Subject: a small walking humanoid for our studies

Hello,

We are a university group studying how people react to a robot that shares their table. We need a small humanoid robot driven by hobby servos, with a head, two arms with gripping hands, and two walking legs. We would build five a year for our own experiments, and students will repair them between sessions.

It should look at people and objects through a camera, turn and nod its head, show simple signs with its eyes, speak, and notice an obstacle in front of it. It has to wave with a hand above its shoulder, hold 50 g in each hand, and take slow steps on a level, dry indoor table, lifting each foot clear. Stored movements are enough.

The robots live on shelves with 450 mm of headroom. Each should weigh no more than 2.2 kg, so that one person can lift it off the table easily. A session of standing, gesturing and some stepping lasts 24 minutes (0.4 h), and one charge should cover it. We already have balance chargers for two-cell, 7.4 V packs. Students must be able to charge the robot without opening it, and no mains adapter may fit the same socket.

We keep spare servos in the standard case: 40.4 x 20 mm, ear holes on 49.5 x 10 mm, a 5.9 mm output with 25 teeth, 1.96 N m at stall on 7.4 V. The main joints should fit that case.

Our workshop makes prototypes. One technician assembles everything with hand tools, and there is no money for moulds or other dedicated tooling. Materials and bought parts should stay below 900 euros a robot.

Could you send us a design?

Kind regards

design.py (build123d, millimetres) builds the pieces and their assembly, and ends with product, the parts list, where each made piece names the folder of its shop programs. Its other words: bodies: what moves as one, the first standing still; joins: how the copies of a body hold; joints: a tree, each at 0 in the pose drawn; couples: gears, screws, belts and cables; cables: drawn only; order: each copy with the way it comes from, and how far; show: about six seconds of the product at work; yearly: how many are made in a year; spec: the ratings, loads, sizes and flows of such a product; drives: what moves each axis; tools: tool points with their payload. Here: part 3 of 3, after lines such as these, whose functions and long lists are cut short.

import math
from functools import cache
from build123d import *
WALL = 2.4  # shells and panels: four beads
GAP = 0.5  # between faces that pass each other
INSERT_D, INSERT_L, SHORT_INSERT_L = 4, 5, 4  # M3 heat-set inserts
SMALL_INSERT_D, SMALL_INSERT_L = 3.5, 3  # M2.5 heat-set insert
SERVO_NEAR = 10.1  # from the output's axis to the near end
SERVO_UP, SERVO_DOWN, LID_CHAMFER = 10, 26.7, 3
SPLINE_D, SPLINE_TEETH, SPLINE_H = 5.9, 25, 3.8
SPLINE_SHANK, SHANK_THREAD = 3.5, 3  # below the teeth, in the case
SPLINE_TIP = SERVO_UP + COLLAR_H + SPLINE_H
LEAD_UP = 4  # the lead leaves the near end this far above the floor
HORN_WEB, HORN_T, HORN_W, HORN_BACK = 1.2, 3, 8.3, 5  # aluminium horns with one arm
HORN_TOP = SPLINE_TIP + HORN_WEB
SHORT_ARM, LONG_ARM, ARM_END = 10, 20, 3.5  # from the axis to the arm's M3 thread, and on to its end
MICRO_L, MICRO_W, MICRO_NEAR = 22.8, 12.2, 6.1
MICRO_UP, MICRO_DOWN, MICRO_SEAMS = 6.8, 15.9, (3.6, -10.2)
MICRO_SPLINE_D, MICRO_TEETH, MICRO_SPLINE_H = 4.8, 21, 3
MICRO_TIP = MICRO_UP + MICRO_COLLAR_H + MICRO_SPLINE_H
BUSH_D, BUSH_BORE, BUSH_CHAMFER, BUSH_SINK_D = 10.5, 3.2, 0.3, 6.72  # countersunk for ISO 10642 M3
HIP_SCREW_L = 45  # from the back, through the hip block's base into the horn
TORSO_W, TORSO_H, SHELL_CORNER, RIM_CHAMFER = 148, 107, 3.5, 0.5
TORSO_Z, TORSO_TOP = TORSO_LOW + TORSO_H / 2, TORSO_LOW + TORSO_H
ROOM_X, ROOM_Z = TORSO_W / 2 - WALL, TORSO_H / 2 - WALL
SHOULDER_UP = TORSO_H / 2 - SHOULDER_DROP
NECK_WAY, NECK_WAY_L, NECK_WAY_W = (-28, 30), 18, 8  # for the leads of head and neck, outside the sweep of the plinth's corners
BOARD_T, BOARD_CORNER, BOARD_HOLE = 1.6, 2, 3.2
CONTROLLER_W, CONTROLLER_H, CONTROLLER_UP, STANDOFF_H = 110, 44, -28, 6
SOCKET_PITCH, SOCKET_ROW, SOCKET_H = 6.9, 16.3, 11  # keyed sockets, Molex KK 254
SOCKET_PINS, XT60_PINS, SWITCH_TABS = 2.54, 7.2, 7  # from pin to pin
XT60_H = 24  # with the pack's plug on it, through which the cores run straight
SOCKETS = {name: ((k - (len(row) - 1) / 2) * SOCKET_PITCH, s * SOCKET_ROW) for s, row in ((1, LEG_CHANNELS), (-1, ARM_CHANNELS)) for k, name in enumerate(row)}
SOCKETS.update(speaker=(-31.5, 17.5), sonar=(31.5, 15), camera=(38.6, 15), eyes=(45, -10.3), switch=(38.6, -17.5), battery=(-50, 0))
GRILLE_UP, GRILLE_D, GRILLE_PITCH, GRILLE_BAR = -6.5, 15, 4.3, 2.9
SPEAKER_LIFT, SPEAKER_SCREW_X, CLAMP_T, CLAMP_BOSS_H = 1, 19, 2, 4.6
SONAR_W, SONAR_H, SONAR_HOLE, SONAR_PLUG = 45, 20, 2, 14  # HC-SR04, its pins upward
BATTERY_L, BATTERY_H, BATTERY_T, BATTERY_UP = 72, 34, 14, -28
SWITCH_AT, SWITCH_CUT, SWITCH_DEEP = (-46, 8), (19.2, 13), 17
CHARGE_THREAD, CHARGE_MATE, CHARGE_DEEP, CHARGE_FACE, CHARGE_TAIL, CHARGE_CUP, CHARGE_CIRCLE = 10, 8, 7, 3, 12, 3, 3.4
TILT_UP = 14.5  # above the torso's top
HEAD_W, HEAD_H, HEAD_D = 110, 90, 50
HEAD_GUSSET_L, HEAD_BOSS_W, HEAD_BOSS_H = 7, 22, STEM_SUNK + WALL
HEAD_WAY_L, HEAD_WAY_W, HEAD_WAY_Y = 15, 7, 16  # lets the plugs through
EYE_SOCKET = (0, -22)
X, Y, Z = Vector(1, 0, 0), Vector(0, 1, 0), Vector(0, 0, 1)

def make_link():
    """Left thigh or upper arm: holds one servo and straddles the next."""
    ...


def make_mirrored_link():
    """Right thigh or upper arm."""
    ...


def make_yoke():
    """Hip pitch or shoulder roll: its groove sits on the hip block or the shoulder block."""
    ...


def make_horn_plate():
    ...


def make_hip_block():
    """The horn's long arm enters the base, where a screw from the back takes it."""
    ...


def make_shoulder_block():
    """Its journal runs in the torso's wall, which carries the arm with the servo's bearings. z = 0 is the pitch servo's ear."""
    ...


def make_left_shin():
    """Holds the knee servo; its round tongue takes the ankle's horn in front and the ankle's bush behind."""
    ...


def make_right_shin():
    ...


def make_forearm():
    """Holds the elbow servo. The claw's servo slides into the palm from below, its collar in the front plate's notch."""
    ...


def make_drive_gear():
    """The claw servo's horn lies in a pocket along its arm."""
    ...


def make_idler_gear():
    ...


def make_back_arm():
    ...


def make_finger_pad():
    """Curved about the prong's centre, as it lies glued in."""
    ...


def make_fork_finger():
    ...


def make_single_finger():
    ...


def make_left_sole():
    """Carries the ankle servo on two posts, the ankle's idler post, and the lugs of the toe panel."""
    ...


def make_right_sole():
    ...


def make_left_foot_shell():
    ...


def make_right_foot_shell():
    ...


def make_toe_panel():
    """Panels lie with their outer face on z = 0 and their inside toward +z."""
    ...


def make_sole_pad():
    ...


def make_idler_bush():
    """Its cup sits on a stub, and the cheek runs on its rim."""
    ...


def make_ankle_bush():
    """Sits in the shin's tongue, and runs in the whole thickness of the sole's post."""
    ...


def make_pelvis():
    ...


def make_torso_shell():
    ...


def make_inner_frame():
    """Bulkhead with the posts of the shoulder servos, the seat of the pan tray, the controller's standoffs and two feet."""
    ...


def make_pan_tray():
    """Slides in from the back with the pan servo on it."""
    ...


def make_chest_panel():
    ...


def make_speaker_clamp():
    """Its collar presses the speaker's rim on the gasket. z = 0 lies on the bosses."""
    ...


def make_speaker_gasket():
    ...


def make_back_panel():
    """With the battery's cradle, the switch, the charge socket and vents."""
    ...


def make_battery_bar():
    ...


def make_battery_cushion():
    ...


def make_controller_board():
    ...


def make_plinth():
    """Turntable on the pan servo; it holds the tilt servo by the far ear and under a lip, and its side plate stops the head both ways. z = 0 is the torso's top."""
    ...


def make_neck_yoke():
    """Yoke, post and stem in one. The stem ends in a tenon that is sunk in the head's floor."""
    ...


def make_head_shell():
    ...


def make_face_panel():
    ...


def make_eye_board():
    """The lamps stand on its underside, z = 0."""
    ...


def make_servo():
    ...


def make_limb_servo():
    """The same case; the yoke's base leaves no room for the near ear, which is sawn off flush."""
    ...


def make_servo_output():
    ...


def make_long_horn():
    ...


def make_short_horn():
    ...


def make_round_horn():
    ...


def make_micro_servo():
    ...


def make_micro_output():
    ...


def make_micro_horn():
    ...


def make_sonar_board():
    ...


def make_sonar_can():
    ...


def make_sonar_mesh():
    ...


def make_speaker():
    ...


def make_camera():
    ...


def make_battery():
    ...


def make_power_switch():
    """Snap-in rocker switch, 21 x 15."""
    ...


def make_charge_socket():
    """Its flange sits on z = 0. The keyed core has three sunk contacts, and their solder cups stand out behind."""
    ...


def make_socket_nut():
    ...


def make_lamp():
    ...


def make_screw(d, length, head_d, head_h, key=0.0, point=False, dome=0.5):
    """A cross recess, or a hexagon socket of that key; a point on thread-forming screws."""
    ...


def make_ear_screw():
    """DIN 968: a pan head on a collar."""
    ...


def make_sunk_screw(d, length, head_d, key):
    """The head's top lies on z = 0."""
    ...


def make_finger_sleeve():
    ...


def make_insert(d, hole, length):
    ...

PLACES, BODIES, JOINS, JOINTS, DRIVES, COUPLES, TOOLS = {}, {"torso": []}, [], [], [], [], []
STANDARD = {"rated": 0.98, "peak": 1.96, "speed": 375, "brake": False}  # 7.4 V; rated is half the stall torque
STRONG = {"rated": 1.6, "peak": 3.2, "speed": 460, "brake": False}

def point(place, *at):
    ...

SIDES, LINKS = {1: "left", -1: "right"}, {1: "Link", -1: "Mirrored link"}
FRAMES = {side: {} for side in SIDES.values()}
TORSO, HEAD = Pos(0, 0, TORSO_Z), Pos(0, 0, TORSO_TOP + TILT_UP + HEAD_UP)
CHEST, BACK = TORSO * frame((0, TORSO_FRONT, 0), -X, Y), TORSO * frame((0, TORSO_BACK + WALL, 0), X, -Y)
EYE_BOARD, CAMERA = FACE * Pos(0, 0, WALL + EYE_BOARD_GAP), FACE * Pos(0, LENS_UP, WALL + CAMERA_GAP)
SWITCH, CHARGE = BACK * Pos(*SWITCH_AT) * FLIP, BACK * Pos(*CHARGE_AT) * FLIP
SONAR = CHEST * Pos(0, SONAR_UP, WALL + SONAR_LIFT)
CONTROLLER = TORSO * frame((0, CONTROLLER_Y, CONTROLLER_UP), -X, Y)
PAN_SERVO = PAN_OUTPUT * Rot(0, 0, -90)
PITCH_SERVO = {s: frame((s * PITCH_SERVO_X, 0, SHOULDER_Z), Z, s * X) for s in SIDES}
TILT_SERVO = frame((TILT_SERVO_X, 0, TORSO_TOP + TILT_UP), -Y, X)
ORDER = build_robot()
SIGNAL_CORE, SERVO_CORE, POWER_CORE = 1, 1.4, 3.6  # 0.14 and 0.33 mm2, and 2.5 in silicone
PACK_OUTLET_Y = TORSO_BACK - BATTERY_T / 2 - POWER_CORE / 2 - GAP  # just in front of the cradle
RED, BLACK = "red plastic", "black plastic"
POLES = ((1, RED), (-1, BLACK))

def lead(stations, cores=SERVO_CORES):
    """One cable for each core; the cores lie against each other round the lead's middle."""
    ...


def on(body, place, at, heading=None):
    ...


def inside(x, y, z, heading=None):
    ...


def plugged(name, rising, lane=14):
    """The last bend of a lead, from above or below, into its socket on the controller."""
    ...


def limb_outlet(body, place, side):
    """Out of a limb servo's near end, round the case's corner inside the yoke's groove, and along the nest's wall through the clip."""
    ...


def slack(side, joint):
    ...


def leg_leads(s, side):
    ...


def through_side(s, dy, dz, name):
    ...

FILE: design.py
def arm_leads(s, side):
    f, lower = FRAMES[side], f"{side} forearm"
    top = point(PITCH_SERVO[s], SERVO_NEAR, 0, LEAD_UP - SERVO_DOWN)
    return [
        lead([("torso", top, Z + Y / 2), inside(s * 28, 13, SHOULDER_UP + 14), inside(s * 28, 19, 22), *plugged(f"{side} shoulder pitch", -1)]),
        lead([*limb_outlet(f"{side} upper arm", f["arm"], s), *slack(side, "shoulder roll"), *through_side(s, 0, 2, f"{side} shoulder roll")]),
        lead([*limb_outlet(lower, f["forearm"], s), *slack(side, "elbow"), *through_side(s, -1.8, -1, f"{side} elbow")]),
        lead([on(lower, f["claw"], (MICRO_NEAR, 0, LEAD_UP - MICRO_DOWN), X), *slack(side, "claw"), *through_side(s, 1.8, -1, f"{side} claw")])]


def through_top(dx, name):
    """Down through the torso's top, with a loop to draw from as the head turns."""
    x, y = NECK_WAY[0] + dx, NECK_WAY[1]
    return [inside(x, y, TORSO_H / 2, -Z), inside(x, y, ROOM_Z - 2, -Z), inside(x - 22, y - 1, 27 + dx), inside(x - 21, y - 6, 18 + dx / 2), inside(x + 2, y - 7, 13), *plugged(name, -1)]


def head_lead(start, dx, name, cores):
    """The loop in the head lets the face be laid aside."""
    floor, out = -HEAD_H / 2, math.copysign(1, dx)
    return lead([start, on("head", HEAD, (out * 30, 6, 10)), on("head", HEAD, (out * 38, 10, -12)), on("head", HEAD, (dx, HEAD_WAY_Y, floor + HEAD_BOSS_H + 2), -Z), on("head", HEAD, (dx, HEAD_WAY_Y + 1, floor), (0, 0.5, -1)),
                 on("head", HEAD, (dx - 2, 31, floor - 9)), ("neck", (dx - 10, 50, TORSO_TOP + 14)), *through_top(dx + 2, name)], (SIGNAL_CORE, [BLACK] * cores))


def chest_lead(start, x, name, cores):
    """The loop behind the chest panel lets it be laid aside."""
    return lead([start, inside(x * 5, -26, 8), inside(x * 5, -28, 28), inside(x * 1.5, -26, 20), inside(x, -15, 2, (0, 1, -0.5)), inside(x * 2, 6, 2), *plugged(name, -1, 12)], (SIGNAL_CORE, [RED] + [BLACK] * (cores - 1)))


def from_pack(x):
    return inside(x, PACK_OUTLET_Y, BATTERY_UP + BATTERY_H / 2, Z)


def bend(x, y, z, before, after, r):
    """A quarter circle round a corner in the torso."""
    corner = Vector(x, y, z)
    middle = corner + (after - before) * r * (1 - math.sqrt(0.5))
    return [inside(*corner - before * r, before), inside(*middle, before + after), inside(*corner + after * r, after)]


def battery_lead(pole, colour):
    """This and the switch's are long enough to let the back panel be laid aside."""
    (x, y), apart, r = SOCKETS["battery"], pole * (POWER_CORE + GAP) / 2, 3.3 * POWER_CORE
    pin, start = y + pole * XT60_PINS / 2, apart - 24
    return lead([from_pack(start), *bend(start, PACK_OUTLET_Y, 3.5 - apart, Z, X, r), *bend(-x, 31 - apart, 0, X, -Z, r), *bend(-x, 31 - apart, CONTROLLER_UP + pin, -Z, -Y, r),
                 *[on("torso", CONTROLLER, (x, pin, BOARD_T + z), -Z) for z in (XT60_H, SOCKET_H)]], (POWER_CORE, [colour]))


def switch_lead(pole, colour):
    (x, y), apart = SOCKETS["switch"], pole * SERVO_CORE
    return lead([on("torso", SWITCH, (pole * SWITCH_TABS / 2, 0, -SWITCH_DEEP), -Z), inside(apart - 54, 15 - apart, 0), inside(apart - 64, 28, -18), inside(apart - 55, 26, apart - 36),
                 on("torso", CONTROLLER, (x, y + pole * SOCKET_PINS / 2, BOARD_T + SOCKET_H), -Z)], (SERVO_CORE, [colour]))


def balance_lead():
    return lead([from_pack(12), inside(19, 24, -2), inside(38, 16, 6), on("torso", CHARGE, (0, 0, -CHARGE_TAIL - CHARGE_CUP), Z)], (SERVO_CORE, [RED, BLACK, BLACK]))


# Battery: 2S pack, 7.4 V (6.6 to 8.4), 58 A, its protection opens at 50 -> XT60 plug, 60 A at the peak. With every servo stalled it gives 13 x 2 + 2 x 4 + 2.3 = 36 A; in walking, about 4.
# Servo rails: battery -> two transistors, 50 A, which conduct only while the rear switch is closed and the processor asks -> two blade fuses.
#   Legs, 25 A fuse: two hip servos of 4 A and six of 2 A, 20 A stalled. Arms, 20 A fuse: six arm servos and the neck's pan, 14 A stalled.
#   Each of these servos has a resettable fuse of its own before its 4 A socket. The processor starts them one after another.
# Logic: battery -> 3 A resettable fuse -> rear switch, 6 A, which stops everything -> diode and capacitor -> controller module. A blown blade fuse leaves it running.
# 5 V rail: rear switch -> step-down converter, 3 A -> three micro servos (0.8 A each stalled), camera, eyes, sonar, amplifier.
#   The micro servos' leads end in 2 mm plugs of 2 A, which fit none of the 7.4 V sockets.
# 3.3 V rail: the controller module's regulator -> pulse driver.
# Charging: a 2S balance charger, 1 A -> keyed socket with sunk contacts -> the pack's balance lead and protection board. It has no way to the controller.
# Each servo has its motor bridge and potentiometer inside, and one three-core lead; the pulse driver commands sixteen, the module the two claws. There are no brakes.
# Eyes: five cores to the shift registers. Camera: four cores to the serial port. Sonar: four cores to two pins. Speaker: two cores to the amplifier.
LEADS = [
    *[cores for s, side in SIDES.items() for cores in leg_leads(s, side) + arm_leads(s, side)],
    lead([on("torso", PAN_SERVO, (SERVO_NEAR, 0, LEAD_UP - SERVO_DOWN), (1, 0, 0)), inside(0, -17, 6, (0, 0, -1)), inside(0, -9, -1, (0, 1, 0)), inside(1, 10, -4), *plugged("neck pan", -1)]),
    lead([on("neck", TILT_SERVO, (MICRO_NEAR, 0, LEAD_UP - MICRO_DOWN), (1, 0, -0.3)), ("neck", (-13.5, -11.5, TORSO_TOP + TILT_UP), -X), ("neck", (-19, -11.5, TORSO_TOP + TILT_UP), -X),
          ("neck", (-30, -5, TORSO_TOP + 10)), ("torso", (-36, 16, TORSO_TOP + 10)), *through_top(-4, "neck tilt")]),
    head_lead(on("head", EYE_BOARD, (*EYE_SOCKET, BOARD_T + 6), (0, 0, 1)), -2, "eyes", 5),
    head_lead(on("head", CAMERA, (0, -13, BOARD_T + 5), (0, 0, 1)), 2, "camera", 4),
    chest_lead(on("torso", SONAR, (0, SONAR_H / 2 + SONAR_PLUG, BOARD_T + 1.25), (0, 1, 0)), -6, "sonar", 4),
    chest_lead(on("torso", CHEST, (0, GRILLE_UP + 9, WALL + SPEAKER_LIFT + 3.1), (0, 0, 1)), 6, "speaker", 2),
    *[make(*pole) for make in (battery_lead, switch_lead) for pole in POLES],
    balance_lead(),
]
CABLES = [core for cores in LEADS for core in cores]


def take_step(stance, free):
    """Lean until the mass centre is 5 inside the stance pad, with that arm thrown out and both soles flat; only then lift the free foot, and set it down again."""
    lean = {f"{stance} ankle": 18.5, f"{stance} hip roll": -21, f"{free} hip roll": 21.5, f"{free} ankle": -19, f"{stance} shoulder roll": 78, f"{free} shoulder roll": 25}
    swing = {f"{free} hip pitch": -50, f"{free} knee": 50, f"{free} shoulder pitch": -35}
    return [{"move": lean, "seconds": 0.8}, {"move": swing, "seconds": 0.5}, {"move": dict.fromkeys(swing, 0), "seconds": 0.4}]


SHOW = [
    {"light": True, "move": {"neck pan": 35, "neck tilt": 12, "left shoulder roll": 115, "left elbow": 40, "left claw": 30}, "seconds": 1},
    {"move": {"neck pan": -35, "neck tilt": -10, "left elbow": -15, "left claw": -10, "right shoulder pitch": 80, "right elbow": -25, "right claw": 30}, "seconds": 0.8},
    {"move": {"neck pan": 0, "neck tilt": 0, "left elbow": 0, "right shoulder pitch": 0, "right shoulder roll": 25, "right elbow": 0, "right claw": -10}, "seconds": 0.7},
    *take_step("left", "right"),
    *take_step("right", "left"),
    {"move": {f"{side} {joint}": 0 for side in SIDES.values() for joint in ("hip roll", "ankle", "shoulder roll", "claw")}, "seconds": 0.7},
]


def copies(piece, shape):
    return [place * shape for place in PLACES[piece]]


if __name__ == "__main__":
    assembly = Compound(children=[
        *copies("Torso shell", make_torso_shell()),  # Torso shell
        *copies("Inner frame", make_inner_frame()),  # Inner frame
        *copies("Pan tray", make_pan_tray()),  # Pan tray
        *copies("Chest panel", make_chest_panel()),  # Chest panel
        *copies("Speaker clamp", make_speaker_clamp()),  # Speaker clamp
        *copies("Speaker gasket", make_speaker_gasket()),  # Speaker gasket
        *copies("Battery cushion", make_battery_cushion()),  # Battery cushion
        *copies("Back panel", make_back_panel()),  # Back panel
        *copies("Battery bar", make_battery_bar()),  # Battery bar
        *copies("Controller board", make_controller_board()),  # Controller board
        *copies("Pelvis", make_pelvis()),  # Pelvis
        *copies("Hip block", make_hip_block()),  # Hip block
        *copies("Yoke", make_yoke()),  # Yoke
        *copies("Link", make_link()),  # Link
        *copies("Mirrored link", make_mirrored_link()),  # Mirrored link
        *copies("Horn plate", make_horn_plate()),  # Horn plate
        *copies("Left shin", make_left_shin()),  # Left shin
        *copies("Right shin", make_right_shin()),  # Right shin
        *copies("Left sole", make_left_sole()),  # Left sole
        *copies("Right sole", make_right_sole()),  # Right sole
        *copies("Left foot shell", make_left_foot_shell()),  # Left foot shell
        *copies("Right foot shell", make_right_foot_shell()),  # Right foot shell
        *copies("Toe panel", make_toe_panel()),  # Toe panel
        *copies("Sole pad", make_sole_pad()),  # Sole pad
        *copies("Idler bush", make_idler_bush()),  # Idler bush
        *copies("Ankle bush", make_ankle_bush()),  # Ankle bush
        *copies("Shoulder block", make_shoulder_block()),  # Shoulder block
        *copies("Forearm", make_forearm()),  # Forearm
        *copies("Drive gear", make_drive_gear()),  # Drive gear
        *copies("Idler gear", make_idler_gear()),  # Idler gear
        *copies("Back arm", make_back_arm()),  # Back arm
        *copies("Fork finger", make_fork_finger()),  # Fork finger
        *copies("Single finger", make_single_finger()),  # Single finger
        *copies("Finger pad", make_finger_pad()),  # Finger pad
        *copies("Plinth", make_plinth()),  # Plinth
        *copies("Neck yoke", make_neck_yoke()),  # Neck yoke
        *copies("Head shell", make_head_shell()),  # Head shell
        *copies("Face panel", make_face_panel()),  # Face panel
        *copies("Eye board", make_eye_board()),  # Eye board
        *copies("Eye lamp", make_lamp()),  # Eye lamp
        *copies("Servo", make_servo()),  # Servo
        *copies("Servo output", make_servo_output()),  # Servo output
        *copies("Limb servo", make_limb_servo()),  # Limb servo
        *copies("Limb servo output", make_servo_output()),  # Limb servo output
        *copies("Hip servo", make_limb_servo()),  # Hip servo
        *copies("Hip servo output", make_servo_output()),  # Hip servo output
        *copies("Micro servo", make_micro_servo()),  # Micro servo
        *copies("Micro servo output", make_micro_output()),  # Micro servo output
        *copies("Long horn", make_long_horn()),  # Long horn
        *copies("Short horn", make_short_horn()),  # Short horn
        *copies("Round horn", make_round_horn()),  # Round horn
        *copies("Micro horn", make_micro_horn()),  # Micro horn
        *copies("Camera", make_camera()),  # Camera
        *copies("Sonar board", make_sonar_board()),  # Sonar board
        *copies("Sonar can", make_sonar_can()),  # Sonar can
        *copies("Sonar mesh", make_sonar_mesh()),  # Sonar mesh
        *copies("Speaker", make_speaker()),  # Speaker
        *copies("Battery", make_battery()),  # Battery

        *copies("Power switch", make_power_switch()),  # Power switch
        *copies("Charge socket", make_charge_socket()),  # Charge socket
        *copies("Socket nut", make_socket_nut()),  # Socket nut
        *copies("Insert", make_insert(INSERT_D, 3, INSERT_L)),  # Insert
        *copies("Short insert", make_insert(INSERT_D, 3, SHORT_INSERT_L)),  # Short insert
        *copies("Small insert", make_insert(SMALL_INSERT_D, 2.5, SMALL_INSERT_L)),  # Small insert
        *copies("Finger sleeve", make_finger_sleeve()),  # Finger sleeve
        *copies("Panel screw", make_screw(3, 8, 5.6, 2.4)),  # Panel screw
        *copies("Centre screw", make_screw(3, 6, 5.7, 1.65, key=2, dome=0.85)),  # Centre screw
        *copies("Pivot screw", make_screw(3, 8, 5.7, 1.65, key=2, dome=0.85)),  # Pivot screw
        *copies("Horn screw", make_screw(3, 5, 5.7, 1.65, key=2, dome=0.85)),  # Horn screw
        *copies("Ankle screw", make_screw(3, 30, 5.7, 1.65, key=2, dome=0.85)),  # Ankle screw
        *copies("Hip screw", make_screw(3, HIP_SCREW_L, 5.5, 3, key=2.5, dome=0.1)),  # Hip screw
        *copies("Bush screw", make_sunk_screw(3, 6, BUSH_SINK_D, 2)),  # Bush screw
        *copies("Micro screw", make_screw(2.5, 6, 5, 2.1)),  # Micro screw
        *copies("Neck screw", make_screw(2.5, 6, 5, 2.1)),  # Neck screw
        *copies("Tapping screw", make_screw(2.9, 9.5, 5.5, 2.4, point=True)),  # Tapping screw
        *copies("Pelvis screw", make_screw(2.9, 16, 5.5, 2.4, point=True)),  # Pelvis screw
        *copies("Finger screw", make_screw(2.9, 16, 5.5, 2.4, point=True)),  # Finger screw
        *copies("Stem screw", make_screw(2.9, 16, 5.5, 2.4, point=True)),  # Stem screw
        *copies("Ear screw", make_ear_screw()),  # Ear screw
        *copies("Disc screw", make_screw(2.2, 9.5, 4.2, 1.8, point=True)),  # Disc screw
        *copies("Micro ear screw", make_screw(1.7, 8, 3.2, 1.4, point=True)),  # Micro ear screw
        *copies("Board screw", make_screw(2.2, 6.5, 4.2, 1.8, point=True)),  # Board screw
        *copies("Sonar screw", make_screw(1.7, 8, 3.2, 1.4, point=True)),  # Sonar screw
    ])

PALE = "#d9c3b0 plastic"
PETG = ["Torso shell", "Inner frame", "Pan tray", "Chest panel", "Speaker clamp", "Back panel", "Battery bar", "Pelvis", "Left sole", "Right sole",
        "Left foot shell", "Right foot shell", "Toe panel", "Head shell", "Face panel"]
# Whatever takes a horn's torque is sintered: a filament print would split between its layers along the channel.
NYLON = ["Hip block", "Yoke", "Link", "Mirrored link", "Left shin", "Right shin", "Shoulder block", "Forearm", "Drive gear", "Idler gear", "Back arm", "Fork finger", "Single finger", "Plinth", "Neck yoke"]
SERVO = "hobby servo standard 60 g, digital, metal gears, 180 deg, 7.4 V, 1.96 N m, 2 A"
LIMB_SERVO = SERVO + ", near ear sawn off"
HIP_SERVO = "hobby servo standard 65 g, digital, metal gears, 270 deg, 7.4 V, 3.2 N m, 4 A, near ear sawn off"
MICRO_SERVO = "hobby servo micro 13 g, metal gears, 180 deg, 5 V, 0.18 N m, 0.8 A"
SONAR_UNIT = "ultrasonic range sensor HC-SR04, 40 kHz, 5 V 15 mA"


def made(name, material, finish):
    return {"folder": name.lower().replace(" ", "_"), "material": material, "finish": finish}


def bought(name, material, finish, grams, *threads):
    return {"bought": name, "material": material, "finish": finish, "grams": grams, **({"threads": list(threads)} if threads else {})}


def tapped(d, pitch, x, y, start, end):
    return {"male": False, "d": d, "pitch": pitch, "from": [x, y, start], "to": [x, y, end]}


def screwed(d, pitch, length):
    return {"male": True, "d": d, "pitch": pitch, "from": [0, 0, 0], "to": [0, 0, -length]}


SPLINE_TAP = tapped(3, 0.5, 0, 0, SPLINE_TIP, SPLINE_TIP - SPLINE_H - SHANK_THREAD)
RATED_JOINTS = {"hip roll": STRONG, "knee": STANDARD, "ankle": STANDARD, "shoulder pitch": STANDARD}

product = {
    "name": "Small servo humanoid robot",
    "yearly": 5,
    "pieces": {
        **{name: made(name, "PETG", PALE) for name in PETG},
        **{name: made(name, "PA12", PALE) for name in NYLON},
        **{name: made(name, "acetal (POM)", "white plastic") for name in ("Idler bush", "Ankle bush")},
        "Horn plate": made("Horn plate", "steel DC01", "blackened steel"),
        **{name: made(name, "rubber", "black rubber") for name in ("Sole pad", "Finger pad")},
        **{name: made(name, "foam", "black rubber") for name in ("Speaker gasket", "Battery cushion")},
        "Controller board": made("Controller board", "FR4", "green"),
        "Eye board": made("Eye board", "FR4", "green"),
        "Eye lamp": {"bought": "LED 3", "finish": "#d8ffe0 plastic"},
        "Servo": bought(SERVO, "pa6, glass-filled", "black plastic", 58.8),
        "Servo output": bought(SERVO, "steel", "steel", 1.2, SPLINE_TAP),
        "Limb servo": bought(LIMB_SERVO, "pa6, glass-filled", "black plastic", 58.4),
        "Limb servo output": bought(LIMB_SERVO, "steel", "steel", 1.2, SPLINE_TAP),
        "Hip servo": bought(HIP_SERVO, "pa6, glass-filled", "black plastic", 63.4),
        "Hip servo output": bought(HIP_SERVO, "steel", "steel", 1.2, SPLINE_TAP),
        "Micro servo": bought(MICRO_SERVO, "pa6, glass-filled", "black plastic", 12.7),
        "Micro servo output": bought(MICRO_SERVO, "brass", "brass", 0.6, tapped(2.5, 0.45, 0, 0, MICRO_TIP, MICRO_TIP - MICRO_SPLINE_H - SHANK_THREAD)),
        "Long horn": bought("servo horn, 25 teeth, one arm, M3 at 20, aluminium", "aluminium", "black", 1.8, tapped(3, 0.5, LONG_ARM, 0, HORN_TOP - HORN_T, HORN_TOP)),
        "Short horn": bought("servo horn, 25 teeth, one arm, M3 at 10, aluminium", "aluminium", "black", 1.1, tapped(3, 0.5, SHORT_ARM, 0, HORN_TOP, HORN_TOP - HORN_T)),
        "Round horn": bought("servo horn, 25 teeth, round 20, four holes on 14, aluminium", "aluminium", "black", 2),
        "Micro horn": bought("servo horn, 21 teeth, one arm of 12", "pom", "black plastic", 0.3),
        "Camera": bought("serial JPEG camera module 640 x 480, 5 V 100 mA", "FR4 and plastic", "black plastic", 5),
        "Sonar board": bought(SONAR_UNIT, "FR4", "blue", 4.3),
        "Sonar can": bought(SONAR_UNIT, "aluminium", "aluminium", 2),
        "Sonar mesh": bought(SONAR_UNIT, "steel gauze", "black", 0.1),
        "Speaker": bought("mylar cone speaker, 28 across, 8 ohm, 0.5 W", "zinc steel", "black", 5.5),
        "Battery": bought("lithium polymer battery pack 2S, 7.4 V, 1300 mAh, 45 C, with 50 A protection board and thermistor, XT60 and balance lead", "cells in shrink sleeve", "blue plastic", 80),
        "Power switch": bought("rocker switch 21 x 15, snap-in, 1-pole, 12 V 6 A", "pa66", "black plastic", 4),
        "Charge socket": bought("panel socket M8, A-coded, 3 contacts, front mount, 60 V 3 A", "brass, nickel plated", "nickel", 6, screwed(CHARGE_THREAD, 0.75, CHARGE_TAIL)),
        "Socket nut": bought("nut of the panel socket, M10 x 0.75, 12 across flats", "brass, nickel plated", "nickel", 1, tapped(CHARGE_THREAD, 0.75, 0, 0, 0, 2.5)),
        "Insert": {"bought": "INSERT M3x5"},
        "Short insert": {"bought": "INSERT M3x4"},
        "Small insert": {"bought": "INSERT M2.5x3"},
        "Finger sleeve": bought("round spacer M2.5 x 3, bore 2.7, outside 5, nylon", "nylon", "black plastic", 0.05),
        "Panel screw": {"bought": "ISO7045 M3x8", "finish": "zinc steel"},
        "Centre screw": {"bought": "ISO7380 M3x6"},
        "Pivot screw": {"bought": "ISO7380 M3x8"},
        "Horn screw": {"bought": "ISO7380 M3x5", "finish": "blackened steel"},
        "Ankle screw": {"bought": "ISO7380 M3x30"},
        "Hip screw": {"bought": "ISO4762 M3x45"},
        "Bush screw": {"bought": "ISO10642 M3x6"},
        "Micro screw": {"bought": "ISO7045 M2.5x6", "finish": "blackened steel"},
        "Neck screw": {"bought": "ISO7045 M2.5x6", "finish": "zinc steel"},
        "Tapping screw": {"bought": "TAPPING 2.9x9.5"},
        "Pelvis screw": {"bought": "TAPPING 2.9x16"},
        "Finger screw": {"bought": "TAPPING 2.9x16"},
        "Stem screw": {"bought": "TAPPING 2.9x16"},
        "Ear screw": bought("tapping screw with collar DIN 968 ST2.2 x 9.5", "steel", "zinc steel", 0.45, screwed(2.2, -0.8, 9.5)),
        "Disc screw": {"bought": "TAPPING 2.2x9.5"},
        "Micro ear screw": {"bought": "TAPPING 1.7x8"},
        "Board screw": {"bought": "TAPPING 2.2x6.5"},
        "Sonar screw": {"bought": "TAPPING 1.7x8"},
    },
    "bodies": BODIES,
    "joins": JOINS,
    "joints": JOINTS,
    "couples": COUPLES,
    "drives": DRIVES,
    "tools": TOOLS,
    "order": ORDER,
    "cables": CABLES,
    "show": SHOW,
    "spec": {"grams": 1800, "volts": 7.4, "run_hours": 0.4, "loads": [{"joint": f"left {name}", "newton_metres": drive["rated"]} for name, drive in RATED_JOINTS.items()]},
}
